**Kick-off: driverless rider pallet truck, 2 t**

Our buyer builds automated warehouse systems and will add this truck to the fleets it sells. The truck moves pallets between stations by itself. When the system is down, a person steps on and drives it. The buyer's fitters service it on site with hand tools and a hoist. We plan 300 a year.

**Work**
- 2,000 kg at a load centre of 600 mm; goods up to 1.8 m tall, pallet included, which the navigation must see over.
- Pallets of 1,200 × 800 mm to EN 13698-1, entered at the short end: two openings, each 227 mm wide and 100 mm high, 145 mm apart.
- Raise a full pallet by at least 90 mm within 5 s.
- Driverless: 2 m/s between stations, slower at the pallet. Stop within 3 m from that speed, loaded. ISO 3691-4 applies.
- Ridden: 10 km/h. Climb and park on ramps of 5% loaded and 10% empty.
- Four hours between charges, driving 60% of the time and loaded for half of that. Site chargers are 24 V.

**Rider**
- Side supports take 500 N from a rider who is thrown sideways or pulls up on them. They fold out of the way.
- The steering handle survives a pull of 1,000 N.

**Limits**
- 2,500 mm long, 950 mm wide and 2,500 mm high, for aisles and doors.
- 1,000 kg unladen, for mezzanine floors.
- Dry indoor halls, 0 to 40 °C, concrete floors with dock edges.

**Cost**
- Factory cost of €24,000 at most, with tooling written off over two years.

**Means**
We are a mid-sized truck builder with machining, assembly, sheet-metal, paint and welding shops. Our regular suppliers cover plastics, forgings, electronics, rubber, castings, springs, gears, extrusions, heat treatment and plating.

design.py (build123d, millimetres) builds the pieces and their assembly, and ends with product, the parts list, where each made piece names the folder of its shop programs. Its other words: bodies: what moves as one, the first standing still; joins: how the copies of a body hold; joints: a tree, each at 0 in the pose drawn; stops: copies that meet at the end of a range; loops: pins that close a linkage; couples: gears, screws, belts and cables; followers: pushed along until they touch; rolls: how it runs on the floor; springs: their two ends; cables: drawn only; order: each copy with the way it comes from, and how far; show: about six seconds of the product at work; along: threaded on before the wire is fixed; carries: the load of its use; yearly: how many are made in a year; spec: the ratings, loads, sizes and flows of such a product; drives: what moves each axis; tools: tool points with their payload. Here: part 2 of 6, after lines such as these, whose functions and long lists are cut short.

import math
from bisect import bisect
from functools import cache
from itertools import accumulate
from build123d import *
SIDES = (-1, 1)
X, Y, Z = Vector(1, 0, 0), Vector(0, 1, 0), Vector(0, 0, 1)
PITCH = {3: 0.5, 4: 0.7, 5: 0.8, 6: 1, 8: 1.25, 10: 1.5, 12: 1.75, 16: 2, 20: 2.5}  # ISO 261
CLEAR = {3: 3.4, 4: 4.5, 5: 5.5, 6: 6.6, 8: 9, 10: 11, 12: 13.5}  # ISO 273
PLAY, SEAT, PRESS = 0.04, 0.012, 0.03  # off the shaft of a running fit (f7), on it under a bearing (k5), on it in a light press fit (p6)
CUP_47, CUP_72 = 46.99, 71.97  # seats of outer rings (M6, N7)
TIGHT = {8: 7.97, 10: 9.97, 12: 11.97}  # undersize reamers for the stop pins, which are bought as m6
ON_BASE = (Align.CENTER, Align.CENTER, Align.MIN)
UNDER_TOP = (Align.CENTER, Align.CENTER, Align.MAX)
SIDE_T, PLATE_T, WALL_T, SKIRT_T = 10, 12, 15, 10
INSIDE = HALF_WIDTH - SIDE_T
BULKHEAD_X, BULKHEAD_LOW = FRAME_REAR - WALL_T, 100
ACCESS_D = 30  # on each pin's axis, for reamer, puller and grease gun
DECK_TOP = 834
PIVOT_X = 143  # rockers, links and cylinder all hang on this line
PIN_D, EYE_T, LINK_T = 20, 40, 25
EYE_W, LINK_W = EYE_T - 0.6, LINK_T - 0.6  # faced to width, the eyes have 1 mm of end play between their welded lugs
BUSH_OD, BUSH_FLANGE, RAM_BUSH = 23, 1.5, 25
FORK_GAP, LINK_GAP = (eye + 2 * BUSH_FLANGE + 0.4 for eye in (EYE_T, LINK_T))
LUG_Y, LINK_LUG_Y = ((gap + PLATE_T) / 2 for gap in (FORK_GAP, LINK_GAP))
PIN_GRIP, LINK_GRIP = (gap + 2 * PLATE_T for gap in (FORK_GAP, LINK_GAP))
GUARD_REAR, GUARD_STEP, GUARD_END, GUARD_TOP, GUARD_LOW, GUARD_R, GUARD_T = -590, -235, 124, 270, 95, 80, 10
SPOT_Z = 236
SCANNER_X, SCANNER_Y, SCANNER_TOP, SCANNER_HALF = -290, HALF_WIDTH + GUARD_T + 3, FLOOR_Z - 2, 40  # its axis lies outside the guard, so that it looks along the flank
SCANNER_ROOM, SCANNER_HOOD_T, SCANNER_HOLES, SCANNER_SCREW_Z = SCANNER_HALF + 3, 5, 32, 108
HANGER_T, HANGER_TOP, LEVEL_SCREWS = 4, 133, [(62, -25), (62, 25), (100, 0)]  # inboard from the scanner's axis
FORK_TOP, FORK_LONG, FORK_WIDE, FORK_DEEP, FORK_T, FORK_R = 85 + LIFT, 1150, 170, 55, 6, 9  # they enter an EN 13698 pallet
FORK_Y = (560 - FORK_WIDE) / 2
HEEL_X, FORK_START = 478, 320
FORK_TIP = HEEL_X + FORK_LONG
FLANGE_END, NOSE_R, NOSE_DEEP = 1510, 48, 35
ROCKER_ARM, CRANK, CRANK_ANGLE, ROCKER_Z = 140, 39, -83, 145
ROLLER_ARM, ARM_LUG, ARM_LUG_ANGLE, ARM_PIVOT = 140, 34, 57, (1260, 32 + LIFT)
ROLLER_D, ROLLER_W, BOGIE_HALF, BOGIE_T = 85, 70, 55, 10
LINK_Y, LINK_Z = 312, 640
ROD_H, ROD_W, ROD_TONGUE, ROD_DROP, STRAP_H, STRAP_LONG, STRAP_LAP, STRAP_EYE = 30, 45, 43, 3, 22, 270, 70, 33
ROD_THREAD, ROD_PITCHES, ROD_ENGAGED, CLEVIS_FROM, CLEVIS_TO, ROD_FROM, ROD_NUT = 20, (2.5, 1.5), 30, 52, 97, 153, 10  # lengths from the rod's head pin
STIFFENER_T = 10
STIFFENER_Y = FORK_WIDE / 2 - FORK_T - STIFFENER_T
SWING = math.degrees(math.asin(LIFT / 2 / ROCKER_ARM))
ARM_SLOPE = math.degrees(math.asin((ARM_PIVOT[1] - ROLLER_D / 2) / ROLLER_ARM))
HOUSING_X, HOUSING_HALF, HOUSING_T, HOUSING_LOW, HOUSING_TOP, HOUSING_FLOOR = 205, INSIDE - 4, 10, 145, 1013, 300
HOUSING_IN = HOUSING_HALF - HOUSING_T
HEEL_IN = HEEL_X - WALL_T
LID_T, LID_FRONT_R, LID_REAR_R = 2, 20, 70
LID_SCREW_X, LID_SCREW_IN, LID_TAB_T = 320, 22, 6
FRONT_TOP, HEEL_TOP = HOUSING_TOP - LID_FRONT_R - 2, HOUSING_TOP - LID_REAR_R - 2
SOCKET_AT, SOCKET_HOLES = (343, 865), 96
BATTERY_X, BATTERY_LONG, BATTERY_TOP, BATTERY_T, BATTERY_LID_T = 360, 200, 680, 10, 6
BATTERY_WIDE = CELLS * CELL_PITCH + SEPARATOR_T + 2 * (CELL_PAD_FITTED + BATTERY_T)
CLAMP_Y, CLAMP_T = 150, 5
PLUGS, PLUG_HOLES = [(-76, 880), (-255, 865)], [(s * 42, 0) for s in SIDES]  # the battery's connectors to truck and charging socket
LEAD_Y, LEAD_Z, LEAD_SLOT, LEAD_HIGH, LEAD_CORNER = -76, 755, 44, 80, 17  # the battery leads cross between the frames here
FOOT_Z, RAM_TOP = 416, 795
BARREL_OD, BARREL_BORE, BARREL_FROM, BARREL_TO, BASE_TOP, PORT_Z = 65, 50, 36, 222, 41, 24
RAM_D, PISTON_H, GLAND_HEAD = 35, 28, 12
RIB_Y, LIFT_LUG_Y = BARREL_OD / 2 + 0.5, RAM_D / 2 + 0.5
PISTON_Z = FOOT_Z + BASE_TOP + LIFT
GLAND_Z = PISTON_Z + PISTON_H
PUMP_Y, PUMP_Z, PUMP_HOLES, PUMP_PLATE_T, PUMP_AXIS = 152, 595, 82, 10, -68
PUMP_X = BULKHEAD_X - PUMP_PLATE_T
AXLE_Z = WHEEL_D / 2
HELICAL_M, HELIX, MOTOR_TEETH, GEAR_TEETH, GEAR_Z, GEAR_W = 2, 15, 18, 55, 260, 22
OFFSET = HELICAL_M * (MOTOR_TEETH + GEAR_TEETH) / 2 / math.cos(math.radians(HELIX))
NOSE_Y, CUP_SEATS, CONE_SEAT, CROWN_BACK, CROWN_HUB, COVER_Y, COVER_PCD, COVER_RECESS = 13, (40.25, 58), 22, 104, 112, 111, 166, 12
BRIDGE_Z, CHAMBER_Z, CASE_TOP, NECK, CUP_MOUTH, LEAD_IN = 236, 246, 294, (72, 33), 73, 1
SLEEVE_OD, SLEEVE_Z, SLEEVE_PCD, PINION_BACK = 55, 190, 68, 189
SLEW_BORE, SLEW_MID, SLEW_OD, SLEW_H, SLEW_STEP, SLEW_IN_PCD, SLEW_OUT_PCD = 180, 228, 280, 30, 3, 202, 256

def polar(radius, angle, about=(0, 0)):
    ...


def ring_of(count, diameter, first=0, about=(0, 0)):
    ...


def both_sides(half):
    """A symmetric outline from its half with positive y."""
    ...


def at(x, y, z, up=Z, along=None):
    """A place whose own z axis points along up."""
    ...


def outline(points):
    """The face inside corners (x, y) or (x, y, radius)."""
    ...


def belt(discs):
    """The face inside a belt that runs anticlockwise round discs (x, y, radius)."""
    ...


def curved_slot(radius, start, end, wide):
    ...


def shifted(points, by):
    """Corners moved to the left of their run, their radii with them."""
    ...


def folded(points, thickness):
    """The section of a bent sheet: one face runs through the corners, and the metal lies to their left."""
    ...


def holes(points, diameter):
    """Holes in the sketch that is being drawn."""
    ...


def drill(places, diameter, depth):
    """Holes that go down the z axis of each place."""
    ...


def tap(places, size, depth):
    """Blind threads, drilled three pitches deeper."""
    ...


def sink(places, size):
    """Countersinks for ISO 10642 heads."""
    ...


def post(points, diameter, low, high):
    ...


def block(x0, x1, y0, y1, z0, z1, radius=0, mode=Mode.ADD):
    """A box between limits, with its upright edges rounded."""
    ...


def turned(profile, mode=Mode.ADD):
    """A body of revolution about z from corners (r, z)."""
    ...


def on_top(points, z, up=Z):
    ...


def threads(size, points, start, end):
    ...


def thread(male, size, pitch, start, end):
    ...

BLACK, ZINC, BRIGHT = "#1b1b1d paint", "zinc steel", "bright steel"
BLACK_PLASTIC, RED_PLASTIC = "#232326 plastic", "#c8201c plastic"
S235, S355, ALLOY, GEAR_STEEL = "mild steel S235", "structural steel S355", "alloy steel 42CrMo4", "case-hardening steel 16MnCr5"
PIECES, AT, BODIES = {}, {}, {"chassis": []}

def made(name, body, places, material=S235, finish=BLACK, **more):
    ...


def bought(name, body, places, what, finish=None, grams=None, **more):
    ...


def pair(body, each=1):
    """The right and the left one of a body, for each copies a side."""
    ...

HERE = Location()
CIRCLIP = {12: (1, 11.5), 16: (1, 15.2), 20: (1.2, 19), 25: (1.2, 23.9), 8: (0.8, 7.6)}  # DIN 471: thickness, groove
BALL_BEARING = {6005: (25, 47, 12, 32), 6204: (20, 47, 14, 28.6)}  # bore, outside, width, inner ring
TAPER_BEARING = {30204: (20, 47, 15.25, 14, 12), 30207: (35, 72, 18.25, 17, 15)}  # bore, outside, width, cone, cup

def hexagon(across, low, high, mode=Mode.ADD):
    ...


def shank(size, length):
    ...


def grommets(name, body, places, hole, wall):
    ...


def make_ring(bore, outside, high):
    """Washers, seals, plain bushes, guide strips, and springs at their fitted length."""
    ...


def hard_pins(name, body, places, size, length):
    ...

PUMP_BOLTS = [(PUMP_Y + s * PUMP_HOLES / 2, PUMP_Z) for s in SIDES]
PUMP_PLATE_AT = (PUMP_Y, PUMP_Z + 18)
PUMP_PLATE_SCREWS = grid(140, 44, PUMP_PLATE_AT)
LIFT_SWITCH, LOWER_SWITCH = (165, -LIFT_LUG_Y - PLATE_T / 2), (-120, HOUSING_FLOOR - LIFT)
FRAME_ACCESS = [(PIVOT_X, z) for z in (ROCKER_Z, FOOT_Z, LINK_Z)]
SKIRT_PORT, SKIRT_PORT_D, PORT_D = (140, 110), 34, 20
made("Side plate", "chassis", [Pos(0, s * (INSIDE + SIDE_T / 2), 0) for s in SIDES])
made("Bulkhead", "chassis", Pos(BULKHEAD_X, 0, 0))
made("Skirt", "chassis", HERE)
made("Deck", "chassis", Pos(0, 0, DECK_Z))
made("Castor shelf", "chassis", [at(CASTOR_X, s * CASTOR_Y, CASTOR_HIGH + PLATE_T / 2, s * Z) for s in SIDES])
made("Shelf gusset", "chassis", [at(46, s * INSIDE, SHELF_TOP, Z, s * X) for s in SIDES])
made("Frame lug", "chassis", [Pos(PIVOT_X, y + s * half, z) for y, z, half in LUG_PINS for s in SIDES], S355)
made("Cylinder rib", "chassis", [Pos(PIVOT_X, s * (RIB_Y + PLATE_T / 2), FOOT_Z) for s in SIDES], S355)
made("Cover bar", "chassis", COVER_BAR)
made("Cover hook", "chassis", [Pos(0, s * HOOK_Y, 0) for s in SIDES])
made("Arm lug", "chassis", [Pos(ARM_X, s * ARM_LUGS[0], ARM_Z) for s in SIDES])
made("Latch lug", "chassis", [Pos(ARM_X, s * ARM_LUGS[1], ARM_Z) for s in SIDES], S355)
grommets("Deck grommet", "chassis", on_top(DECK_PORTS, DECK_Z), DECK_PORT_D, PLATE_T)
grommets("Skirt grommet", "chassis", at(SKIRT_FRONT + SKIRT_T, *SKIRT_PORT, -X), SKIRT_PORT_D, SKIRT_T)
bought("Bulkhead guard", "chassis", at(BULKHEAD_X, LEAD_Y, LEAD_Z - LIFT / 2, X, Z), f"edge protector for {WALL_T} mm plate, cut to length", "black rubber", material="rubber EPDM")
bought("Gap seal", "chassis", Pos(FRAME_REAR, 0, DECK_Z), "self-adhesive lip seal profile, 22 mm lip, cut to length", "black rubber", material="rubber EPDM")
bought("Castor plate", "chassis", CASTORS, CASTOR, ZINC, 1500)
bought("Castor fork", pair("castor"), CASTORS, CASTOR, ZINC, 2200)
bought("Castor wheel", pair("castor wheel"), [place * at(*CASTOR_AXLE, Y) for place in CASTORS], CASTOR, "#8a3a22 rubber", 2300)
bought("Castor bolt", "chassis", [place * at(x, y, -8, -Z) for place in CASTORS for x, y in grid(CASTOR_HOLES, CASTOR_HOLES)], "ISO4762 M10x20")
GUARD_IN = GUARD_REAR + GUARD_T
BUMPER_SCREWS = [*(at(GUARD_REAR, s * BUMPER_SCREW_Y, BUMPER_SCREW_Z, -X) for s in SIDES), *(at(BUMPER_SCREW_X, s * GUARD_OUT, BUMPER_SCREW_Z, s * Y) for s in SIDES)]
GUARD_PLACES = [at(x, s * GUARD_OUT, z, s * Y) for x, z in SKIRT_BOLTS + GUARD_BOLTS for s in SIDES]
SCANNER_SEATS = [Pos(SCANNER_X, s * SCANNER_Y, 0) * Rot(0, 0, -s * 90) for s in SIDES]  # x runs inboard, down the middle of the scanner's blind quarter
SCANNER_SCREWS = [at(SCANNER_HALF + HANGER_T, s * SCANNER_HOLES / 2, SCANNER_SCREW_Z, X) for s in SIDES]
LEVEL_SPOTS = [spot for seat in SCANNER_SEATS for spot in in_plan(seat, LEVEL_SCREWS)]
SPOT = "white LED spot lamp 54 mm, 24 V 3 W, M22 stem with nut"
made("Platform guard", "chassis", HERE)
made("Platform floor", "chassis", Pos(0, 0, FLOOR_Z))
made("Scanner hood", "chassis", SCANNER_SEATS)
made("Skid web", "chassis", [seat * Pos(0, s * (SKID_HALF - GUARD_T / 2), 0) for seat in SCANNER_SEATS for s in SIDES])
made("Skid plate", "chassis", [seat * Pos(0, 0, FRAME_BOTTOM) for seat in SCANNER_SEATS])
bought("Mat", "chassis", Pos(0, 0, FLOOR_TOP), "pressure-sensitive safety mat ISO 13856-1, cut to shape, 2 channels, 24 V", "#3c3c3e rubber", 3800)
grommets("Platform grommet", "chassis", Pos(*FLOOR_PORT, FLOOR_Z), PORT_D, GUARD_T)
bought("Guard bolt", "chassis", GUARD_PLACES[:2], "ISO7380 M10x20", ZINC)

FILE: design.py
bought("Guard rear bolt", "chassis", GUARD_PLACES[2:], "ISO7380 M10x20", "blackened steel")
bought("Bumper", "chassis", HERE, "pressure-sensitive safety bumper 42 x 55 on a bent carrier, 2 channels, 24 V", "#2a2a2c rubber", 3200)
bought("Bumper screw", "chassis", [place * Pos(0, 0, 3) for place in BUMPER_SCREWS], "ISO7380 M8x12", ZINC)
# Each scanner sees its own flank as far as the pallet's end, and under the platform all that lies beyond the bumper.
# Driverless, the truck runs at 2 m/s platform first, and stops laden in 2.5 m, with 0.3 s for scanner, relays and brake; with the forks ahead it is held to 0.3 m/s (ISO 3691-4).
bought("Safety scanner", "chassis", SCANNER_SEATS, "safety laser scanner 270 degrees, 5 m field, 24 V 4 W", "#151517 plastic", 670,
       threads=[{"male": False, "d": 5, "pitch": PITCH[5], "from": [SCANNER_HALF, s * SCANNER_HOLES / 2, SCANNER_SCREW_Z], "to": [SCANNER_HALF - 10, s * SCANNER_HOLES / 2, SCANNER_SCREW_Z]} for s in SIDES])
made("Scanner hanger", "chassis", SCANNER_SEATS, finish=ZINC)
bought("Scanner screw", "chassis", [seat * place for seat in SCANNER_SEATS for place in SCANNER_SCREWS], "ISO4762 M5x12")
bought("Levelling screw", "chassis", on_top(LEVEL_SPOTS, HANGER_TOP - HANGER_T, -Z), "ISO4762 M6x30")
bought("Levelling buffer", "chassis", on_top(LEVEL_SPOTS, HANGER_TOP), "elastomer buffer ISO 10069, 16 x 6.5 x 20, 90 Shore A", "black rubber", 4, material="rubber NBR")  # squeezed by 3 mm, each presses with 400 N
bought("Spot lamp", "chassis", at(GUARD_REAR, 0, SPOT_Z, -X), SPOT, "#e8e8e8 plastic", 60, threads=[thread(True, 22, 1.5, 0, -22)])
bought("Spot lamp nut", "chassis", at(GUARD_IN, 0, SPOT_Z, X), SPOT, BLACK_PLASTIC, 5, threads=[thread(False, 22, 1.5, 0, 6)])


# ---------------------------------------------------------------- Fork frame
ROCKER_FOOT = (PIVOT_X, ROCKER_Z)
ROCKER_PIVOT = polar(ROCKER_ARM, SWING, ROCKER_FOOT)
ROD_HEAD = polar(CRANK, CRANK_ANGLE, ROCKER_PIVOT)
ROD_TAIL = polar(ARM_LUG, ARM_LUG_ANGLE, ARM_PIVOT)
BOGIE = polar(ROLLER_ARM, -ARM_SLOPE, ARM_PIVOT)
LINK_HEAD = polar(ROCKER_ARM, SWING, (PIVOT_X, LINK_Z))
HOUSING_ACCESS = [ROCKER_PIVOT, LINK_HEAD]
ROD_LONG = math.sqrt(math.dist(ROD_HEAD, ROD_TAIL) ** 2 - ROD_DROP ** 2)
ROD_SLOPE = math.degrees(math.atan2(ROD_TAIL[1] - ROD_HEAD[1], ROD_TAIL[0] - ROD_HEAD[0]) - math.atan(ROD_DROP / ROD_LONG))
FORK_UNDER = FORK_TOP - FORK_T
FORK_FLAT = FORK_WIDE / 2 - FORK_T - FORK_R
NOSE_CENTRE, NOSE_GAP = FORK_TIP - NOSE_R - FORK_T, 3
TIP_SCREWS = [(FORK_TIP - 38, s * 12) for s in SIDES]
TIP_EYE = FORK_TOP - 20
CONDUIT_Y, CONDUIT_D, CONDUIT_FROM = 59, 10, FORK_START + 15
CLAMP_BOLT_Z = BATTERY_TOP + BATTERY_LID_T + 34
PALLET_SWITCH_Z = FORK_TOP + 28  # it faces the deck of an EN 13698 pallet, both on the floor and on the forks
FLOOR_PORTS = [*((235, s * (FORK_Y + CONDUIT_Y)) for s in SIDES), (235, -90)]
BELLY = [(ARM_PIVOT[0] - 170, FORK_TOP - FORK_DEEP, 100), (ARM_PIVOT[0] - 30, ARM_PIVOT[1] - 22, 100), (ARM_PIVOT[0] + 40, ARM_PIVOT[1] - 22, 100)]


def nose_line():
    """The outside of the strip round a fork's tip."""
    radius, start = NOSE_R + FORK_T, (FLANGE_END + NOSE_GAP, -FORK_WIDE / 2)
    heading = math.atan2(-start[1], NOSE_CENTRE - start[0]) - math.asin(radius / math.dist(start, (NOSE_CENTRE, 0)))
    return [start, (NOSE_CENTRE + radius / math.sin(heading), 0, radius), (start[0], FORK_WIDE / 2)]


def make_fork():
    """A pressed channel with a window over the rollers."""
    half, corner = FORK_WIDE / 2, FORK_R + FORK_T
    with BuildPart() as fork:
        extrude(Plane.YZ.offset(FORK_START) * folded([(half, 0), (half, FORK_TOP, corner), (-half, FORK_TOP, corner), (-half, 0)], FORK_T), FLANGE_END - FORK_START, dir=X)
        extrude(Plane.XZ * outline([(FORK_START, FORK_TOP - FORK_DEEP), *BELLY, (FLANGE_END, FORK_TOP - NOSE_DEEP), (FLANGE_END, FORK_TOP + 1), (FORK_START, FORK_TOP + 1)]), half + 1, both=True, mode=Mode.INTERSECT)
        with BuildSketch(Plane.XY.offset(FORK_UNDER)):
            add(outline(shifted(nose_line(), FORK_T)))
            with Locations((FLANGE_END + 3, 0)):
                Rectangle(6, FORK_WIDE, mode=Mode.SUBTRACT)  # bend reliefs
                Rectangle(6, 2 * FORK_FLAT - 6)
        extrude(amount=FORK_T)
        block(ARM_PIVOT[0] - 50, FLANGE_END - 5, -49, 49, FORK_UNDER, FORK_TOP, 15, Mode.SUBTRACT)
        drill([at(ARM_PIVOT[0], half, ARM_PIVOT[1], Y)], BUSH_OD, FORK_WIDE)
        drill(on_top(TIP_SCREWS, FORK_TOP), CLEAR[5], FORK_T)
        sink(on_top(TIP_SCREWS, FORK_TOP), 5)
    return fork.part


def make_fork_nose():
    with BuildPart() as nose:
        extrude(Pos(0, 0, FORK_TOP - NOSE_DEEP) * folded(nose_line(), FORK_T), NOSE_DEEP)
        drill([at(FORK_TIP, 0, TIP_EYE, X)], 14, FORK_T + 2)
    return nose.part


def make_fork_stiffener():
    top = FORK_UNDER - FORK_R
    with BuildPart() as bar:
        with BuildSketch(Plane.XZ):
            add(outline([(FORK_START, FORK_TOP - FORK_DEEP), *BELLY, (FLANGE_END, FORK_TOP - NOSE_DEEP), (FLANGE_END, top), (FORK_START, top)]))
            holes([ARM_PIVOT], BUSH_OD)
        extrude(amount=STIFFENER_T / 2, both=True)
    return bar.part


def make_root_plate():
    """It shuts one side of the fork's end, and ties its flange to rocker cheek and housing floor."""
    cheek, half, top = PIN_GRIP / 2, FORK_WIDE / 2 + 5, HOUSING_FLOOR - SIDE_T
    with BuildPart() as plate:
        with BuildSketch(Plane.YZ):
            add(outline([(STIFFENER_Y - 15, HOUSING_LOW), (half, HOUSING_LOW), (half, top), (cheek, top), (cheek, FORK_TOP - 3)]))
            holes([(CONDUIT_Y, FORK_UNDER - CONDUIT_D / 2)], CONDUIT_D)
        extrude(amount=SIDE_T / 2, both=True)
    return plate.part


def make_conduit():
    with BuildPart() as tube:
        with BuildSketch():
            Circle(CONDUIT_D / 2)
            holes([(0, 0)], CONDUIT_D - 2)
        extrude(amount=FLANGE_END - CONDUIT_FROM)
    return tube.part


def make_heel_plate():
    def notch(y):
        corner = FORK_R + FORK_T
        return [(y - FORK_WIDE / 2, HOUSING_LOW), (y - FORK_WIDE / 2, FORK_TOP, corner), (y + FORK_WIDE / 2, FORK_TOP, corner), (y + FORK_WIDE / 2, HOUSING_LOW)]

    with BuildPart() as plate:
        with BuildSketch(Plane.YZ):
            add(outline([(-HOUSING_IN, HOUSING_LOW), *notch(-FORK_Y), *notch(FORK_Y), (HOUSING_IN, HOUSING_LOW), (HOUSING_IN, HEEL_TOP), (-HOUSING_IN, HEEL_TOP)]))
            holes([(s * CLAMP_Y, CLAMP_BOLT_Z) for s in SIDES], 8)
            holes([(0, PALLET_SWITCH_Z)], 16)
            holes([(s * 20, PALLET_SWITCH_Z) for s in SIDES], 5)
        extrude(amount=WALL_T)
    return plate.part


def make_housing_front():
    with BuildPart() as plate:
        with BuildSketch(Plane.YZ):
            add(outline([(-HOUSING_IN, HOUSING_FLOOR - SIDE_T), (HOUSING_IN, HOUSING_FLOOR - SIDE_T), (HOUSING_IN, FRONT_TOP), (-HOUSING_IN, FRONT_TOP)]))
            with Locations(*[(s * LINK_Y, LINK_HEAD[1]) for s in SIDES]):
                RectangleRounded(LINK_GAP, 120, 6, mode=Mode.SUBTRACT)
            with Locations((LEAD_Y, LEAD_Z)):
                RectangleRounded(LEAD_SLOT, LEAD_HIGH, LEAD_CORNER, mode=Mode.SUBTRACT)
            holes([(y, z + u) for y, z in PLUGS for u, _ in PLUG_HOLES], 5)
        extrude(amount=HOUSING_T)
    return plate.part


def housing_outline():
    return outline([(HOUSING_X, HOUSING_LOW, 20), (HEEL_X, HOUSING_LOW), (HEEL_X, HOUSING_TOP, LID_REAR_R), (HOUSING_X, HOUSING_TOP, LID_FRONT_R)])


def make_housing_side():
    with BuildPart() as plate:
        with BuildSketch(Plane.XZ):
            add(housing_outline())
            holes(HOUSING_ACCESS, ACCESS_D)
        extrude(amount=HOUSING_T / 2, both=True)
    return plate.part


def make_socket_side():
    with BuildPart() as plate:
        with BuildSketch(Plane.XZ):
            add(housing_outline())
            holes(HOUSING_ACCESS, ACCESS_D)
            with Locations(SOCKET_AT):
                RectangleRounded(72, 36, 5, mode=Mode.SUBTRACT)
            holes([(SOCKET_AT[0] + s * SOCKET_HOLES / 2, SOCKET_AT[1]) for s in SIDES], 5)
        extrude(amount=HOUSING_T / 2, both=True)
    return plate.part


def make_housing_floor():
    with BuildPart() as plate:
        with BuildSketch():
            add(outline(both_sides([(HOUSING_X + HOUSING_T, HOUSING_IN), (HEEL_IN, HOUSING_IN)])))
            holes(FLOOR_PORTS, PORT_D)
        extrude(amount=-SIDE_T)
    return plate.part


def box_section(long, wide, wall):
    return Face(outline(both_sides([(-long / 2, wide / 2, 2 * wall), (long / 2, wide / 2, 2 * wall)])).outer_wire(),
                [outline(both_sides([(wall - long / 2, wide / 2 - wall, wall), (long / 2 - wall, wide / 2 - wall, wall)])).outer_wire()])


def make_housing_column():
    """Stiffens the wall that the cylinder lifts."""
    with BuildPart() as column:
        extrude(box_section(40, 80, 5), RAM_TOP + 80 - HOUSING_FLOOR, dir=Z)
    return column.part


def make_rocker_cheek():
    top = HOUSING_FLOOR - SIDE_T
    x, z = ROCKER_PIVOT
    with BuildPart() as cheek:
        with BuildSketch(Plane.XZ):
            add(belt([(x, z, 20), (FORK_START, FORK_TOP, 0), (FORK_START, top, 0), (x - 35, top, 0)]))
            add(outline([(FORK_START, FORK_TOP), (HEEL_IN, FORK_TOP), (HEEL_IN, top), (FORK_START, top)]))
            holes([ROCKER_PIVOT], PIN_D)
        extrude(amount=PLATE_T / 2, both=True)
    return cheek.part


def make_link_lug():
    foot = HOUSING_X + HOUSING_T - LINK_HEAD[0]
    with BuildPart() as lug:
        with BuildSketch(Plane.XZ):
            add(belt([(0, 0, 24), (foot, 50, 0), (foot, -50, 0)]))
            holes([(0, 0)], PIN_D)
        extrude(amount=PLATE_T / 2, both=True)
    return lug.part


def make_lift_lug():
    wall = HOUSING_X - PIVOT_X
    with BuildPart() as lug:
        with BuildSketch(Plane.XZ):
            add(outline([(-24, -20, 19), (wall - 22, -20, 10), (wall - 14, -130), (wall, -130), (wall, 24), (-24, 24, 23)]))
            holes([(0, 0)], PIN_D)
        extrude(amount=PLATE_T / 2, both=True)
    return lug.part


def make_battery_stop():
    with BuildPart() as stop:
        block(-60, 60, -10, 10, 0, 20)
    return stop.part


LID_SCREWS = [(LID_SCREW_X, s * (HOUSING_IN - LID_SCREW_IN)) for s in SIDES]


def make_lid_tab():
    with BuildPart() as tab:
        with BuildSketch():
            add(outline(both_sides([(-12, 18, 10), (LID_SCREW_IN, 18)])))
            holes([(0, 0)], 6)
        extrude(amount=-LID_TAB_T)
    return tab.part


def make_thumb_screw():
    with BuildPart() as screw:
        turned([(0, 5), (11.5, 5), (12, 4.5), (12, 0.5), (11.5, 0), *shank(6, 12)])
    return screw.part


def make_housing_lid():
    """Two thumb screws on top free it at any height of the forks, and it lifts straight off battery plugs and pack."""
    with BuildPart() as lid:
        extrude(Plane.XZ * folded([(HOUSING_X, FRONT_TOP - 28), (HOUSING_X, HOUSING_TOP, LID_FRONT_R), (HEEL_X, HOUSING_TOP, LID_REAR_R), (HEEL_X, HEEL_TOP - 28)], LID_T), HOUSING_HALF, both=True)
        drill(on_top(LID_SCREWS, HOUSING_TOP + LID_T), CLEAR[8], LID_T)
    return lid.part


def make_tip_sensor():
    with BuildPart() as sensor:
        block(-22, 22, -20, 20, -26, 0, 5)
        with Locations(at(22, 0, TIP_EYE - FORK_UNDER, X)):
            Cylinder(6, 5, align=ON_BASE)
        drill(on_top([(0, y) for _, y in TIP_SCREWS], 0), 5, 9)
    return sensor.part


def make_pallet_switch():
    with BuildPart() as switch:
        block(-28, 28, -14, 14, 0, 6, 4)
        block(-13, 13, -14, 14, 6, 34, 3)
        post([(0, 0)], 14, -9, 0)
        drill(on_top([(s * 20, 0) for s in SIDES], 6), CLEAR[5], 6)
    return switch.part


def make_charging_socket():
    with BuildPart() as socket:
        block(-57, 57, -27, 27, 0, 4, 5)
        block(-41, 41, -24, 24, 4, 10, 5)  # sprung flap
        block(-35, 35, -17, 17, -50, 0, 6)
        drill(on_top([(s * SOCKET_HOLES / 2, 0) for s in SIDES], 4), CLEAR[5], 4)
    return socket.part


FORKS = [Pos(0, s * FORK_Y, 0) for s in SIDES]
made("Fork", "forks", FORKS, S355)
made("Fork nose", "forks", FORKS)
made("Fork stiffener", "forks", [fork * Pos(0, s * (STIFFENER_Y + STIFFENER_T / 2), 0) for fork in FORKS for s in SIDES], S355)
made("Root plate", "forks", [fork * at(FORK_START - SIDE_T / 2, 0, 0, Z, s * X) for fork in FORKS for s in SIDES], S355)
made("Conduit", "forks", [at(CONDUIT_FROM, s * (FORK_Y + CONDUIT_Y), FORK_UNDER - CONDUIT_D / 2, X) for s in SIDES])
made("Heel plate", "forks", Pos(HEEL_IN, 0, 0))
made("Housing front", "forks", Pos(HOUSING_X, 0, 0))
made("Housing side", "forks", Pos(0, HOUSING_IN + HOUSING_T / 2, 0))
made("Socket side", "forks", Pos(0, -HOUSING_IN - HOUSING_T / 2, 0))
made("Housing floor", "forks", Pos(0, 0, HOUSING_FLOOR))
made("Housing column", "forks", Pos(HOUSING_X + HOUSING_T + 20, 0, HOUSING_FLOOR))
made("Rocker cheek", "forks", [fork * Pos(0, s * LUG_Y, 0) for fork in FORKS for s in SIDES], S355)
made("Link lug", "forks", [Pos(LINK_HEAD[0], side * LINK_Y + s * LINK_LUG_Y, LINK_HEAD[1]) for side in SIDES for s in SIDES], S355)
made("Lift lug", "forks", [Pos(PIVOT_X, s * (LIFT_LUG_Y + PLATE_T / 2), RAM_TOP) for s in SIDES], S355)
made("Battery stop", "forks", [Pos(BATTERY_X, s * (BATTERY_WIDE / 2 + 11), HOUSING_FLOOR) for s in SIDES])
made("Lid tab", "forks", [at(x, y, HOUSING_TOP, Z, s * Y) for s, (x, y) in zip(SIDES, LID_SCREWS)])
grommets("Floor grommet", "forks", on_top(FLOOR_PORTS, HOUSING_FLOOR - SIDE_T), PORT_D, SIDE_T)
bought("Access plug", ["chassis"] * 6 + ["forks"] * 4, [at(x, s * y, z, s * Y) for points, y in ((FRAME_ACCESS, INSIDE), (HOUSING_ACCESS, HOUSING_IN)) for x, z in points for s in SIDES],
       f"blind rubber grommet for a {ACCESS_D} mm hole, {SIDE_T} mm panel", "#1b1b1d rubber", material="rubber")
bought("Housing guard", "forks", at(HOUSING_X, LEAD_Y, LEAD_Z, X, Z), f"edge protector for {HOUSING_T} mm plate, cut to length", "black rubber", material="rubber EPDM")
made("Housing lid", "forks", HERE, "steel DC01")
bought("Lid screw", "forks", on_top(LID_SCREWS, HOUSING_TOP + LID_T), "low knurled thumb screw DIN 653 M6x12", "blackened steel", 20, threads=[thread(True, 6, PITCH[6], 0, -12)])
bought("Tip sensor", "forks", [fork * Pos(TIP_SCREWS[0][0], 0, FORK_UNDER) for fork in FORKS], "time-of-flight photocell 1 m, 24 V PNP", BLACK_PLASTIC, 70, threads=threads(5, [(0, y) for _, y in TIP_SCREWS], 0, -9))
bought("Tip screw", "forks", [fork * place for fork in FORKS for place in on_top(TIP_SCREWS, FORK_TOP)], "ISO10642 M5x12")
bought("Pallet switch", "forks", at(HEEL_IN, 0, PALLET_SWITCH_Z, -X), "diffuse photocell 60 mm, 24 V PNP", BLACK_PLASTIC, 45)
bought("Pallet switch screw", "forks", [at(HEEL_IN - 6, s * 20, PALLET_SWITCH_Z, -X) for s in SIDES], "ISO4762 M5x16")
bought("Charging socket", "forks", at(SOCKET_AT[0], -HOUSING_HALF, SOCKET_AT[1], -Y), "charging socket 160 A with flap", "#9a9a9e plastic", 320)
bought("Socket screw", "forks", [AT["Charging socket"][0] * Pos(s * SOCKET_HOLES / 2, 0, 4) for s in SIDES], "ISO7380 M5x12")


# ---------------------------------------------------------------- Lift linkage
HUB_HALF = STIFFENER_Y - BUSH_FLANGE - 0.6  # the end play suits a hub as cast
BOGIE_IN = ROLLER_W / 2 + 1.5
CHEEK_IN, CHEEK_OUT = BOGIE_IN + BOGIE_T + BUSH_FLANGE + 0.3, 62
LUG_AT = polar(ARM_LUG, ARM_LUG_ANGLE + ARM_SLOPE)
BOGIE_TILT, BOGIE_STOP_R = [-10, 66], 25  # the lift's 56 degrees and 10 each way for the floor: over a dock's edge the bogie can't turn over
BOGIE_STOP = polar(BOGIE_STOP_R, 180 + ARM_SLOPE - sum(BOGIE_TILT) / 2, (ROLLER_ARM, 0))
CRANK_AT = polar(CRANK, CRANK_ANGLE - SWING, (ROCKER_ARM, 0))
ADJUSTER_COLLAR = (CLEVIS_TO + 24, ROD_FROM - 19)
PIN_HEAD, PIN_SEAT = 4, 10
TONGUE_R, SHAFT_PIN_Y = 6, 42  # the cross pin lies between the roller arm's lug and cheek, clear of the cheek's root
HUB_FILLET = 1.5  # the roller arm's inside corners are rounded for the quench
NIPPLE_D, NIPPLE_DEEP, NIPPLE_AF, NIPPLE_BODY, NIPPLE_HEAD = 8, 5.5, 9, 3, 6.5  # DIN 71412 A


def rocker_plate(thick):
    with BuildPart() as rocker:
        with BuildSketch(Plane.XZ):
            add(belt([(0, 0, 22), (*CRANK_AT, 19), (ROCKER_ARM, 0, 24)]))
            holes([(0, 0), CRANK_AT, (ROCKER_ARM, 0)], BUSH_OD)
        extrude(amount=thick / 2, both=True)
    return rocker.part


def make_rocker():
    return rocker_plate(EYE_W)


def link_plate(thick):
    with BuildPart() as link:
        with BuildSketch(Plane.XZ):
            add(belt([(0, 0, 21), (ROCKER_ARM, 0, 21)]))
            holes([(0, 0), (ROCKER_ARM, 0)], BUSH_OD)
        extrude(amount=thick / 2, both=True)
    return link.part


def make_upper_link():
    return link_plate(LINK_W)


def make_push_rod():
    end = ROD_FROM - ROD_LONG
    with BuildPart() as rod:
        block(end, STRAP_LAP - STRAP_LONG, -ROD_W / 2, ROD_W / 2, -ROD_H / 2, ROD_H / 2)
        for s in SIDES:
            block(-STRAP_LONG - TONGUE_R, 0, s * ROD_TONGUE / 2, s * ROD_W, -ROD_H, ROD_H, TONGUE_R, Mode.SUBTRACT)
        drill([at(end, 0, 0, -X)], ROD_THREAD, ROD_ENGAGED + 10)
        drill([at(end, 0, 0, -X)], ROD_THREAD - ROD_PITCHES[1], ROD_ENGAGED + 10 + 3 * ROD_PITCHES[1])
    return rod.part


def make_clevis_block():
    with BuildPart() as clevis:
        block(CLEVIS_FROM, CLEVIS_TO, -ROD_TONGUE / 2, ROD_TONGUE / 2, -ROD_H / 2, ROD_H / 2)
        drill([at(CLEVIS_TO, 0, 0, X)], ROD_THREAD, CLEVIS_TO - CLEVIS_FROM)
    return clevis.part


def make_rod_adjuster():
    """A differential screw that levels the fork: a turn of the tommy bar lengthens the rod by 1 mm, and it has four turns each way."""
    r, low, high = ROD_THREAD / 2, CLEVIS_TO - ROD_ENGAGED, ROD_FROM + ROD_ENGAGED
    start, end = ADJUSTER_COLLAR
    with BuildPart() as adjuster:
        turned([(0, low), (r - 2, low), (r, low + 2), (r, start - 4), (r - 1.7, start - 4), (r - 1.7, start), (14, start), (14, end), (r - 1.2, end), (r - 1.2, end + 3), (r, end + 3), (r, high - 1), (r - 1, high), (0, high)])
        drill([at(*(way * 14 + Z * (start + end) / 2), way) for way in (X, Y)], 6, 28)
    return adjuster.part


def make_head_strap():
    """Its back is hollowed where it passes under the rocker cheek."""
    half = ROD_H / 2
    with BuildPart() as plate:
        with BuildSketch(Plane.XZ):
            add(outline([(0, -half), (CLEVIS_TO - 3, -half, 3), (CLEVIS_TO - 3, half, 3), (58, half, 20), (36, 6, 20), (0, 6)]))
            Circle(STRAP_EYE / 2)
            holes([(0, 0)], PIN_D)
        extrude(amount=PLATE_T / 2, both=True)
    return plate.part


def make_tail_strap():
    low, top = ROD_DROP - STRAP_H / 2, ROD_DROP + STRAP_H / 2
    with BuildPart() as plate:
        with BuildSketch(Plane.XZ):
            add(outline([(0, low), (STRAP_LAP, low), (STRAP_LONG - STRAP_LAP, -top), (STRAP_LONG, -top, 3), (STRAP_LONG, top, 3), (0, top)]))
            with Locations((0, ROD_DROP)):
                Circle(STRAP_EYE / 2)
            holes([(0, ROD_DROP)], PIN_D)
        extrude(amount=PLATE_T / 2, both=True)
    return plate.part


def roller_arm_casting():
    with BuildPart() as arm:
        extrude(Plane.XZ * belt([(0, 0, 15), (ROLLER_ARM, 0, 19)]), CHEEK_OUT, both=True)
        block(22, 2 * ROLLER_ARM, -CHEEK_IN, CHEEK_IN, -30, 30, 8, Mode.SUBTRACT)
        with Locations(at(0, 0, 0, Y)):
            Cylinder(16.5, 2 * HUB_HALF)
        fillet(arm.edges(Select.NEW).filter_by(GeomType.CIRCLE), HUB_FILLET)
        extrude(Plane.XZ * belt([(*LUG_AT, 17), (0, 0, 15.5)]), EYE_W / 2, both=True)
        fillet(arm.edges(Select.NEW), HUB_FILLET)
    return arm.part


def make_roller_arm():
    """Quenched and tempered to 32 HRC; its fitted bores are honed afterwards."""
    with BuildPart() as arm:
        add(roller_arm_casting())
        drill([at(x, HUB_HALF, 0, Y) for x in (0, ROLLER_ARM)], PIN_D, 2 * HUB_HALF)
        drill([at(LUG_AT[0], HUB_HALF, LUG_AT[1], Y)], BUSH_OD, 2 * HUB_HALF)
        drill([at(0, SHAFT_PIN_Y, -20, -Z)], 6, 40)
        drill([at(BOGIE_STOP[0], -CHEEK_OUT, BOGIE_STOP[1], -Y)], TIGHT[8], CHEEK_OUT)
    return arm.part


def make_arm_shaft():
    half, r = FORK_WIDE / 2 - 0.5, (PIN_D - PLAY) / 2
    with BuildPart() as shaft:
        turned(both_sides([(0, half), (r - 1, half), (r, half - 1)]))
        drill([at(r, 0, SHAFT_PIN_Y, X)], 6, PIN_D)
    return shaft.part


def headed_pin(grip, size=PIN_D, seat=PIN_SEAT):
    """Its head lies on z = 0, over a seat, if it has one, that is lightly pressed in; a circlip sits just beyond the grip."""
    thick, groove = CIRCLIP[size]
    r, head, high, slot = (size - PLAY) / 2, size / 2 + 2.4, min(size / 4, 4), -grip - 0.3
    neck = [((size + PRESS) / 2, 0), ((size + PRESS) / 2, 0.5 - seat)] if seat else []
    with BuildPart() as pin:
        turned([(0, high), (head - 0.5, high), (head, high - 0.5), (head, 0), *neck, (r, -seat), (r, slot), (groove / 2, slot), (groove / 2, slot - thick - 0.1), (r, slot - thick - 0.1),
                (r, slot - high + 0.2 - thick / 2), (r - 0.7, slot - high - 0.5 - thick / 2), (0, slot - high - 0.5 - thick / 2)])
    return pin.part


def grease_way(grip):
    """Diameters and depths, from the pin's head."""
    return [(NIPPLE_D, 10), (NIPPLE_D - 1, 13), (5, round(PIN_HEAD + grip / 2 + 3))]


def greased_pin(grip):
    """Grease goes down its middle and out between the two bushes, across the rod's push; the nipple's M8x1 also takes a puller."""
    with BuildPart() as pin:
        add(headed_pin(grip))
        for d, depth in grease_way(grip):
            drill([(0, 0, PIN_HEAD)], d, depth)
        drill([at(0, PIN_D / 2, -grip / 2, Y)], 3, PIN_D / 2)
    return pin.part


def make_link_pin():
    return greased_pin(PIN_GRIP)


def make_upper_pin():
    return greased_pin(LINK_GRIP)


def make_grease_nipple():
    with BuildPart() as nipple:
        Cylinder(NIPPLE_D / 2, NIPPLE_DEEP, align=UNDER_TOP)
        chamfer(nipple.edges().group_by(Axis.Z)[0], 0.6)
        with BuildSketch():
            RegularPolygon(NIPPLE_AF / 2, 6, major_radius=False, rotation=30)
        extrude(amount=NIPPLE_BODY)
        with BuildSketch(Plane(origin=(0, 0, NIPPLE_BODY), x_dir=X, z_dir=-Y)):
            Polygon((0, 0), (3, 0), (2.45, 1.4), (2.45, 2.8), (NIPPLE_HEAD / 2, 3.8), (NIPPLE_HEAD / 2, 4.9), (1.6, 7.5), (0, 7.5), align=None)
        revolve(axis=Axis.Z)
        with Locations((0, 0, NIPPLE_BODY + 7.5)):
            Cylinder(1, 1, mode=Mode.SUBTRACT)
            with Locations((0, 0, -0.9)):
                Sphere(0.9)  # the ball that closes it
        with Locations((0, 0, -NIPPLE_DEEP)):
            Cylinder(1.25, NIPPLE_DEEP + NIPPLE_BODY, align=ON_BASE, mode=Mode.SUBTRACT)
    return nipple.part


def make_bogie_pin():
    return headed_pin(2 * CHEEK_OUT)


def make_foot_pin():
    """It is driven in and out through the holes in the side plates."""
    return headed_pin(2 * (RIB_Y + PLATE_T))


def make_ram_pin():
    return headed_pin(2 * (LIFT_LUG_Y + PLATE_T), seat=0)

def make_bogie_plate():
    ends, half = [(s * BOGIE_HALF, 0) for s in SIDES], (BOGIE_TILT[1] - BOGIE_TILT[0]) / 2
    with BuildPart() as plate:
        with BuildSketch():
            add([belt([(0, 0, 30), (*end, 19)]) for end in ends])
            add(curved_slot(BOGIE_STOP_R, 180 - half, 180 + half, 8.4), mode=Mode.SUBTRACT)
            holes(ends, CLEAR[10])
            holes([(0, 0)], BUSH_OD)
        extrude(amount=BOGIE_T)
        sink(on_top(ends, BOGIE_T), 10)
    return plate.part


ROLLER_SEAT = ROLLER_W / 2 - BALL_BEARING[6204][2]


def make_roller_axle():
    with BuildPart() as axle:
        turned(both_sides([(0, BOGIE_IN), (9.5, BOGIE_IN), (10 + SEAT / 2, BOGIE_IN - 0.5), (10 + SEAT / 2, ROLLER_SEAT), (12.5, ROLLER_SEAT)]))
        tap([at(0, 0, s * BOGIE_IN, s * Z) for s in SIDES], 10, 18)
    return axle.part


def make_roller_core():
    half = ROLLER_W / 2
    with BuildPart() as core:
        turned(both_sides([(20, ROLLER_SEAT), (CUP_47 / 2, ROLLER_SEAT), (CUP_47 / 2, half - 0.5), (24, half), (30, half)]))
    return core.part


def make_roller_tyre():
    with BuildPart() as tyre:
        turned(both_sides([(30, ROLLER_W / 2), (ROLLER_D / 2, ROLLER_W / 2, 4)]))
    return tyre.part


def swung(point, y, angle):
    """A place at (x, z) whose own x axis rises by angle."""
    return Pos(point[0], y, point[1]) * Rot(0, -angle, 0)


def pin_place(point, y, grip):
    """A pin goes in from the truck's side."""
    outward = math.copysign(1, y)
    return at(point[0], y + outward * grip / 2, point[1], outward * Y)


def clip_place(pin, grip):
    return pin * at(0, 0, -grip - 0.35, -Z)


def eye_bushes(points, ys, wide):
    return [at(x, y + s * wide / 2, z, s * Y) for x, z in points for y in ys for s in SIDES]


FORK_YS = [s * FORK_Y for s in SIDES]
LINK_YS = [s * LINK_Y for s in SIDES]
RODS = [swung(ROD_TAIL, y, ROD_SLOPE) * Pos(0, 0, -ROD_DROP) for y in FORK_YS]
ROD_HEADS = [rod * Pos(-ROD_LONG, 0, 0) for rod in RODS]
ARMS = [swung(ARM_PIVOT, y, -ARM_SLOPE) for y in FORK_YS]
ROLLERS = [at(BOGIE[0] + s * BOGIE_HALF, y, BOGIE[1], Y) for y in FORK_YS for s in SIDES]
ROLLER_BODIES = [f"{side} {end} roller" for side in ("right", "left") for end in ("rear", "front")]
ROLLER_BEARINGS = [roller * at(0, 0, s * ROLLER_SEAT, s * Z) for roller in ROLLERS for s in SIDES]
# The pins of the linkage, each right then left: rocker foot, rocker pivot, rod head and rod tail; foot and head of the upper link
PIN_SPOTS, PIN_BODIES = [ROCKER_FOOT, ROCKER_PIVOT, ROD_HEAD, ROD_TAIL], ["chassis"] * 2 + ["forks"] * 2 + pair("rod") * 2
UPPER_SPOTS, UPPER_BODIES = [(PIVOT_X, LINK_Z), LINK_HEAD], ["chassis"] * 2 + ["forks"] * 2
BUSH = "flanged composite bush 20 x 23 x {}, flange 30"
CLIP = "shaft circlip DIN 471 {} x {}"
ROLLER = "polyurethane load roller 85 x 70 on a steel core, for two bearings 6204"
made("Rocker", pair("rocker"), [swung(ROCKER_FOOT, y, SWING) for y in FORK_YS], S355)
made("Upper link", pair("link"), [swung((PIVOT_X, LINK_Z), y, SWING) for y in LINK_YS], S355)
# A rod pushes with 36 kN at the rated load, which is 49 MPa on the bushes, and with 43 kN when the relief valve opens; it buckles at three times that.
made("Push rod", pair("rod"), RODS, S355, threads=[{"male": False, "d": ROD_THREAD, "pitch": ROD_PITCHES[1], "from": [ROD_FROM - ROD_LONG, 0, 0], "to": [ROD_FROM - ROD_LONG + ROD_ENGAGED + 10, 0, 0]}])
made("Clevis block", pair("rod"), ROD_HEADS, S355, threads=[{"male": False, "d": ROD_THREAD, "pitch": ROD_PITCHES[0], "from": [CLEVIS_TO, 0, 0], "to": [CLEVIS_FROM, 0, 0]}])
made("Rod adjuster", pair("rod"), [head * at(0, 0, 0, X) for head in ROD_HEADS], ALLOY, "blackened steel",
     threads=[thread(True, ROD_THREAD, ROD_PITCHES[0], CLEVIS_TO - ROD_ENGAGED, ADJUSTER_COLLAR[0] - 4), thread(True, ROD_THREAD, ROD_PITCHES[1], ADJUSTER_COLLAR[1] + 3, ROD_FROM + ROD_ENGAGED)])
bought("Clevis nut", pair("rod"), [head * at(CLEVIS_TO, 0, 0, X) for head in ROD_HEADS], "ISO4035 M20")
bought("Rod nut", pair("rod"), [head * at(ROD_FROM, 0, 0, -X) for head in ROD_HEADS], "ISO4035 M20x1.5")
made("Head strap", pair("rod", 2), [head * Pos(0, s * LUG_Y, 0) for head in ROD_HEADS for s in SIDES], S355)
made("Tail strap", pair("rod", 2), [rod * Pos(0, s * LUG_Y, 0) * Rot(0, 0, 180) for rod in RODS for s in SIDES], S355)
made("Roller arm", pair("roller arm"), ARMS, ALLOY)
made("Arm shaft", pair("roller arm"), [arm * at(0, 0, 0, Y, Z) for arm in ARMS], ALLOY, "blackened steel")
bought("Shaft pin", pair("roller arm"), [arm * Pos(0, SHAFT_PIN_Y, -15) for arm in ARMS], "spring pin ISO 8752 6 x 30", "blackened steel", 5)
made("Link pin", PIN_BODIES, [pin_place(point, y, PIN_GRIP) for point in PIN_SPOTS for y in FORK_YS], ALLOY, "blackened steel")
made("Upper pin", UPPER_BODIES, [pin_place(point, y, LINK_GRIP) for point in UPPER_SPOTS for y in LINK_YS], ALLOY, "blackened steel")
bought("Link clip", PIN_BODIES + UPPER_BODIES, [clip_place(pin, grip) for name, grip in (("Link pin", PIN_GRIP), ("Upper pin", LINK_GRIP)) for pin in AT[name]], CLIP.format(20, 1.2), "blackened steel", 1.3, material="spring steel")
bought("Grease nipple", PIN_BODIES + UPPER_BODIES, [pin * Pos(0, 0, PIN_HEAD) for pin in AT["Link pin"] + AT["Upper pin"]], "grease nipple M8x1, DIN 71412 A, straight", ZINC, 4.4, threads=[thread(True, 8, 1, 0, -5.5)])
bought("Link bush", pair("rocker", 2) * 3 + pair("roller arm", 2), eye_bushes(PIN_SPOTS, FORK_YS, EYE_W), BUSH.format(20), "tin-plated steel", 19)
bought("Upper bush", pair("link", 2) * 2, eye_bushes(UPPER_SPOTS, LINK_YS, LINK_W), BUSH.format(11.5), "tin-plated steel", 12)
bought("Fork bush", "forks", [at(ARM_PIVOT[0], y + s * STIFFENER_Y, ARM_PIVOT[1], -s * Y) for y in FORK_YS for s in SIDES], BUSH.format(16.5), "tin-plated steel", 16)
bought("Bogie bush", pair("bogie", 2), [at(BOGIE[0], y + s * (BOGIE_IN + BOGIE_T), BOGIE[1], s * Y) for y in FORK_YS for s in SIDES], BUSH.format(11.5), "tin-plated steel", 12)
made("Bogie plate", pair("bogie", 2), [at(BOGIE[0], y + s * BOGIE_IN, BOGIE[1], s * Y) for y in FORK_YS for s in SIDES], S355, ZINC)
made("Bogie pin", pair("roller arm"), [pin_place(BOGIE, y, 2 * CHEEK_OUT) for y in FORK_YS], ALLOY, "blackened steel")
hard_pins("Bogie stop", pair("roller arm"), [arm * at(BOGIE_STOP[0], -CHEEK_OUT, BOGIE_STOP[1], Y) for arm in ARMS], 8, 24)
bought("Bogie clip", pair("roller arm"), [clip_place(pin, 2 * CHEEK_OUT) for pin in AT["Bogie pin"]], CLIP.format(20, 1.2), "blackened steel", 1.3, material="spring steel")
made("Roller axle", pair("bogie", 2), ROLLERS, "steel C45", ZINC)
bought("Axle screw", pair("bogie", 4), [roller * at(0, 0, s * (BOGIE_IN + BOGIE_T), s * Z) for roller in ROLLERS for s in SIDES], "ISO10642 M10x25")
bought("Roller core", ROLLER_BODIES, ROLLERS, ROLLER, BRIGHT, 720, material=S235)
bought("Roller tyre", ROLLER_BODIES, ROLLERS, ROLLER, "#8a3a22 plastic", 240, material="polyurethane")
bought("Roller bearing inner", pair("bogie", 4), ROLLER_BEARINGS, "BEARING 6204")
bought("Roller bearing outer", [body for body in ROLLER_BODIES for _ in SIDES], ROLLER_BEARINGS, "BEARING 6204")


# ---------------------------------------------------------------- Lift cylinder and pump
GLAND_THREAD, GLAND_THREAD_LONG, RAM_THREAD, RAM_THREAD_LONG, SEAL_GROOVE = 54, 16, 16, 20, 42
BARREL = Pos(PIVOT_X, 0, FOOT_Z)
BREATHER = at(-BARREL_OD / 2, 0, GLAND_Z - FOOT_Z + 0.5, -X)  # the room over the piston breathes here
GAUGE_PORT = (2 * PUMP_AXIS + 14, -6, -16)  # G1/4, ISO 228, on the cylinder's side of the check valve


def make_cylinder_base():
    r = BARREL_OD / 2
    with BuildPart() as base:
        turned([(0, -20), (r - 2, -20), (r, -18), (r, BARREL_FROM), (BARREL_BORE / 2 - 0.05, BARREL_FROM), (BARREL_BORE / 2 - 0.05, BASE_TOP - 0.5), (BARREL_BORE / 2 - 0.55, BASE_TOP), (0, BASE_TOP)])
        drill([at(0, r, 0, Y)], BUSH_OD, BARREL_OD)
        port = [at(-r, 0, PORT_Z, -X)]
        drill(port, 20, 2)
        drill(port, 13.16, 15)  # G1/4, ISO 228
        drill(port, 11.8, 19)
        drill(port, 6, r + 2)
        drill([(0, 0, BASE_TOP)], 8, BASE_TOP - PORT_Z + 3)
    return base.part


def make_cylinder_barrel():
    bore, mouth = BARREL_BORE / 2, GLAND_THREAD / 2
    with BuildPart() as barrel:
        turned([(bore, BARREL_FROM), (BARREL_OD / 2, BARREL_FROM), (BARREL_OD / 2, BARREL_TO), (mouth, BARREL_TO), (mouth, BARREL_TO - GLAND_THREAD_LONG - 3),
                (mouth - 0.8, BARREL_TO - GLAND_THREAD_LONG - 3), (mouth - 0.8, BARREL_TO - GLAND_THREAD_LONG - 6), (bore, BARREL_TO - GLAND_THREAD_LONG - 10)])
        drill([BREATHER], 5, BARREL_OD / 2)
    return barrel.part


def make_cylinder_gland():
    seat = FOOT_Z + BARREL_TO - GLAND_Z
    top, nose, bore = seat + GLAND_HEAD, BARREL_BORE / 2 - 0.05, RAM_D / 2 + 0.25
    with BuildPart() as gland:
        turned([(bore + 1.75, 0), (nose - 0.5, 0), (nose, 0.5), (nose, seat - GLAND_THREAD_LONG), (GLAND_THREAD / 2 - 1, seat - GLAND_THREAD_LONG), (GLAND_THREAD / 2, seat - GLAND_THREAD_LONG + 1), (GLAND_THREAD / 2, seat - 3), (GLAND_THREAD / 2 - 1.2, seat - 3),
                (GLAND_THREAD / 2 - 1.2, seat), (BARREL_OD / 2 - 0.5, seat), (BARREL_OD / 2 - 0.5, top - 1), (BARREL_OD / 2 - 1.5, top), (22.5, top), (22.5, top - 7), (bore, top - 7), (bore, 30), (bore + 1.75, 30)])
        drill([at(s * 27.5, 0, top) for s in SIDES], 4, 6)  # for a pin spanner
    return gland.part


def make_breather():
    with BuildPart() as breather:
        turned([(0, 9), (3, 9, 1), (3.5, 4), (3.5, 0), *shank(5, 5)])
        hexagon(8, 0, 4)
    return breather.part


def make_piston():
    """Its thread is blind, so that no oil passes along it."""
    r, groove = BARREL_BORE / 2 - 0.25, SEAL_GROOVE / 2
    with BuildPart() as piston:
        turned([(0, 0), (r - 1, 0), (r, 1), (r, 4), (groove, 4), (groove, 12), (r, 12), (r, 15), (23.5, 15), (23.5, 25), (r, 25), (r, PISTON_H), (0, PISTON_H)])
        drill([(0, 0, PISTON_H)], RAM_THREAD, RAM_THREAD_LONG + 2.5)
        drill([(0, 0, PISTON_H)], RAM_THREAD - 1.5, RAM_THREAD_LONG + 5)
    return piston.part


def make_piston_rod():
    r, eye = (RAM_D - PLAY) / 2, RAM_TOP - GLAND_Z
    with BuildPart() as rod:
        turned([(0, -RAM_THREAD_LONG), (RAM_THREAD / 2 - 1, -RAM_THREAD_LONG), (RAM_THREAD / 2, 1 - RAM_THREAD_LONG), (RAM_THREAD / 2, -3), (RAM_THREAD / 2 - 1.2, -3), (RAM_THREAD / 2 - 1.2, 0), (r, 0), (r, eye + 17), (r - 1.5, eye + 21), (0, eye + 21)])
        drill([at(0, RAM_D / 2, eye, Y)], BUSH_OD, RAM_D)
    return rod.part


def make_guide_strip():
    with BuildPart() as strip:
        add(make_ring(47, BARREL_BORE - PLAY, 9.7))
        block(0, BARREL_BORE, -1, 1, 0, 10, mode=Mode.SUBTRACT)
    return strip.part


def make_port_elbow():
    with BuildPart() as elbow:
        turned([(0, 3), (9.5, 3), (9.5, 0), *shank(13.16, 11)])
        block(-9, 9, -9, 9, 3, 21, 1)
        with Locations(at(0, 9, 12, Y)):
            Cylinder(7, 16, align=ON_BASE)
        drill([(0, 0, 17)], 7, 28)
        drill([at(0, 25, 12, Y)], 5, 25)
    return elbow.part


def make_pump_unit():
    """Valve block with check, relief and lowering valves, strainer and flow regulator; the motor stands on it."""
    x = PUMP_AXIS
    with BuildPart() as unit:
        block(2 * x + 14, 0, -55, 55, -30, 30, 4)
        with Locations((x, 0, 0)):
            for d, low, high in ((114, 30, 165), (100, 165, 186), (60, -75, -30), (94, -40, -30)):
                post([(0, 0)], d, low, high)
        post([(x + s * 22, 0) for s in SIDES], 8, 186, 198)  # motor terminals
        with Locations(at(2 * x + 14, 25, 0, -X)):
            Cylinder(18, 45, align=ON_BASE)  # lowering solenoid
        with Locations(at(2 * x + 14, -28, 0, -X)):
            Cylinder(9, 22, align=ON_BASE)  # pressure port G1/4
        block(2 * x - 30, 2 * x + 14, -24, 24, 75, 135, 8)  # starting contactor
        drill([at(0, y - PUMP_Y, 0, X) for y, _ in PUMP_BOLTS], 10, 20)
        drill([at(*GAUGE_PORT, -X)], 13.16, 13)
    return unit.part


def make_pressure_sensor():
    with BuildPart() as sensor:
        turned([(0, 48), (6, 48), (6, 38), (9, 38, 1), (9, 0), *shank(13.16, 12)])
        hexagon(19, 0, 10)
    return sensor.part


def make_pump_plate():
    """The power unit comes out with it, toward the red cover."""
    with BuildPart() as plate:
        with BuildSketch(Plane.YZ):
            with Locations(PUMP_PLATE_AT):
                RectangleRounded(164, 90, 6)
            holes(PUMP_BOLTS, CLEAR[10])
            holes(PUMP_PLATE_SCREWS, CLEAR[8])
        extrude(amount=PUMP_PLATE_T)
        sink([at(PUMP_PLATE_T, y, z, X) for y, z in PUMP_BOLTS], 10)
    return plate.part


def make_oil_tank():
    with BuildPart() as tank:
        turned([(0, -182), (63, -182, 15), (63, -50, 8), (50, -40), (50, -30), (47, -30), (47, -42), (60, -52), (60, -179, 12), (0, -179)])
        with Locations(at(-61, 0, -70, -X)):
            Cylinder(13, 22, align=ON_BASE)  # filler and breather
    return tank.part


def make_lift_switch():
    with BuildPart() as switch:
        turned([(0, 0), (5.5, 0), (6, 0.5), (6, 40), (5, 40), (5, 45), (0, 45)])
    return switch.part


LIFT_SENSOR = "threaded inductive switch M12x1 with lock nut, 24 V PNP, 4 mm range"
PUMP = "hydraulic power unit 24 V 2.2 kW, 4.5 l/min, relief 140 bar, with check valve, lowering solenoid, flow regulator and 1.5 l tank"
GLAND_SEAT = FOOT_Z + BARREL_TO - GLAND_Z
made("Cylinder base", "barrel", BARREL, S355, threads=[{"male": False, "d": 13.16, "pitch": 1.337, "from": [2 - BARREL_OD / 2, 0, PORT_Z], "to": [15 - BARREL_OD / 2, 0, PORT_Z]}])
made("Cylinder barrel", "barrel", BARREL, S355, threads=[thread(False, GLAND_THREAD, 1.5, BARREL_TO, BARREL_TO - GLAND_THREAD_LONG - 3)])
made("Cylinder gland", "barrel", Pos(PIVOT_X, 0, GLAND_Z), "steel C45", "blackened steel", threads=[thread(True, GLAND_THREAD, 1.5, GLAND_SEAT - GLAND_THREAD_LONG, GLAND_SEAT - 3)])
bought("Gland bush", "barrel", Pos(PIVOT_X, 0, GLAND_Z), "wrapped composite bush 35 x 39 x 30", "tin-plated steel", 52)
bought("Wiper", "barrel", Pos(PIVOT_X, 0, FOOT_Z + BARREL_TO + GLAND_HEAD - 7), "wiper ring 35 x 45 x 7 in a steel case", "blue rubber", 9, material="rubber NBR")
bought("Breather", "barrel", BARREL * BREATHER, "sintered breather M5", "brass", 2, threads=[thread(True, 5, 0.8, 0, -5)])
bought("Port elbow", "barrel", BARREL * at(2 - BARREL_OD / 2, 0, PORT_Z, -X, -Z) * Rot(0, 0, 180), "adjustable elbow G1/4 for a DN6 hose, 315 bar", ZINC, 70, threads=[thread(True, 13.16, 1.337, 0, -11)])
made("Piston", "ram", Pos(PIVOT_X, 0, PISTON_Z), "steel C45", BRIGHT, threads=[thread(False, RAM_THREAD, 1.5, PISTON_H, PISTON_H - RAM_THREAD_LONG - 2.5)])
made("Piston rod", "ram", Pos(PIVOT_X, 0, GLAND_Z), "steel C45", "chrome", threads=[thread(True, RAM_THREAD, 1.5, -RAM_THREAD_LONG, -3)])
bought("Piston seal", "ram", Pos(PIVOT_X, 0, PISTON_Z + 4.5), "U-ring piston seal 42 x 50 x 7", "blue rubber", 4, material="rubber NBR")
bought("Guide strip", "ram", Pos(PIVOT_X, 0, PISTON_Z + 15.15), "split guide ring 47 x 50 x 9.7", "brown plastic", 8, material="PTFE", flexible=True)
bought("Eye bush", ["barrel", "barrel", "ram"], [*(at(PIVOT_X, s * 5, FOOT_Z, s * Y) for s in SIDES), at(PIVOT_X, -RAM_BUSH / 2, RAM_TOP, Y)], "wrapped composite bush 20 x 23 x 25", "tin-plated steel", 19)
made("Foot pin", "chassis", at(PIVOT_X, -RIB_Y - PLATE_T, FOOT_Z, -Y), ALLOY, "blackened steel")
made("Ram pin", "forks", at(PIVOT_X, -LIFT_LUG_Y - PLATE_T, RAM_TOP, -Y), ALLOY, "blackened steel")
bought("Cylinder clip", ["chassis", "forks"], [clip_place(AT["Foot pin"][0], 2 * (RIB_Y + PLATE_T)), clip_place(AT["Ram pin"][0], 2 * (LIFT_LUG_Y + PLATE_T))], CLIP.format(20, 1.2), "blackened steel", 1.3, material="spring steel")
bought("Pump unit", "chassis", Pos(PUMP_X, PUMP_Y, PUMP_Z), PUMP, "#8d9094 paint", 12500,
       threads=[*({"male": False, "d": 10, "pitch": 1.5, "from": [0, y - PUMP_Y, 0], "to": [-20, y - PUMP_Y, 0]} for y, _ in PUMP_BOLTS),
                {"male": False, "d": 13.16, "pitch": 1.337, "from": list(GAUGE_PORT), "to": [GAUGE_PORT[0] + 13, *GAUGE_PORT[1:]]}])
# The rated load takes 125 bar with friction, and the relief valve opens 12% over that. The sensor weighs the load: over 2.1 t the truck sets it down and does not travel.
bought("Pressure sensor", "chassis", AT["Pump unit"][0] * at(*GAUGE_PORT, -X), "two-channel pressure sensor G1/4, 250 bar, 24 V, 4 to 20 mA", "stainless steel", 70, threads=[thread(True, 13.16, 1.337, 0, -12)])
bought("Oil tank", "chassis", Pos(PUMP_X + PUMP_AXIS, PUMP_Y, PUMP_Z), PUMP, "#ecebe0 plastic", 1600)
made("Pump plate", "chassis", Pos(PUMP_X, 0, 0), finish=ZINC)
bought("Pump bolt", "chassis", [at(BULKHEAD_X, y, z, X) for y, z in PUMP_BOLTS], "ISO10642 M10x25")
bought("Pump plate screw", "chassis", [at(PUMP_X, y, z, -X) for y, z in PUMP_PLATE_SCREWS], "ISO4762 M8x25")
# One switch is set 2 mm over the raised lift lug, and stops the pump just short of the stroke's end; the other, 2 mm off the lowered housing, tells that the forks are down.
bought("Lift switch", "chassis", [Pos(*LIFT_SWITCH, RAM_TOP + 26), at(HOUSING_X - 2, *LOWER_SWITCH, -X)], LIFT_SENSOR, "brass", 25, threads=[thread(True, 12, 1, 0, 40)])
bought("Lift switch nut", "chassis", [at(*LIFT_SWITCH, DECK_TOP, Z, Y), at(BULKHEAD_X, *LOWER_SWITCH, -X)], LIFT_SENSOR, "brass", 4, threads=[thread(False, 12, 1, 0, 4)])


# ---------------------------------------------------------------- Drive unit
AXLE = at(0, 0, AXLE_Z, Y)
UPRIGHT = Pos(0, OFFSET, 0) * Rot(0, 0, 90)
COVER_SCREWS = ring_of(6, COVER_PCD)
OIL_PLUGS = [(0, s * 56) for s in SIDES]
FILLER = at(0, -50, GEAR_Z + 10, -Y)  # oil up to here wets the helical stage
CASE_VENT = at(0, FILLER.position.Y, CASE_TOP - 8, -Y)  # over oil and gears: warm air leaves here, and spares the lip seals
SLEEVE_SCREWS = [polar(SLEEVE_PCD / 2, angle, (0, OFFSET)) for angle in (30, 150, 210, 330)]
SLEEVE_TOP = CHAMBER_Z + 6
CONE_TOP = SLEEVE_TOP + 2
CROWN_FRONT = CUP_SEATS[1] + TAPER_BEARING[30207][2]
PILOT_END, SPLINE_END = 87, CROWN_HUB - 3
SPACER_FROM, SPACER_TO, SPACER_OD = CONE_SEAT + TAPER_BEARING[30207][3], CROWN_FRONT - TAPER_BEARING[30207][3], 42
GEAR_KEY, GEAR_KEY_LONG, MOTOR_KEY, MOTOR_SHAFT = GEAR_Z + 7, 25, GEAR_Z + GEAR_W / 2, 16
GEAR_KEYWAY, MOTOR_KEYWAY = (6.07, 12.8), (5.07, 10.3)  # DIN 6885, D10: width, and reach from the axis
MOTOR_BOLTS = ring_of(8, SLEW_IN_PCD, 22.5)
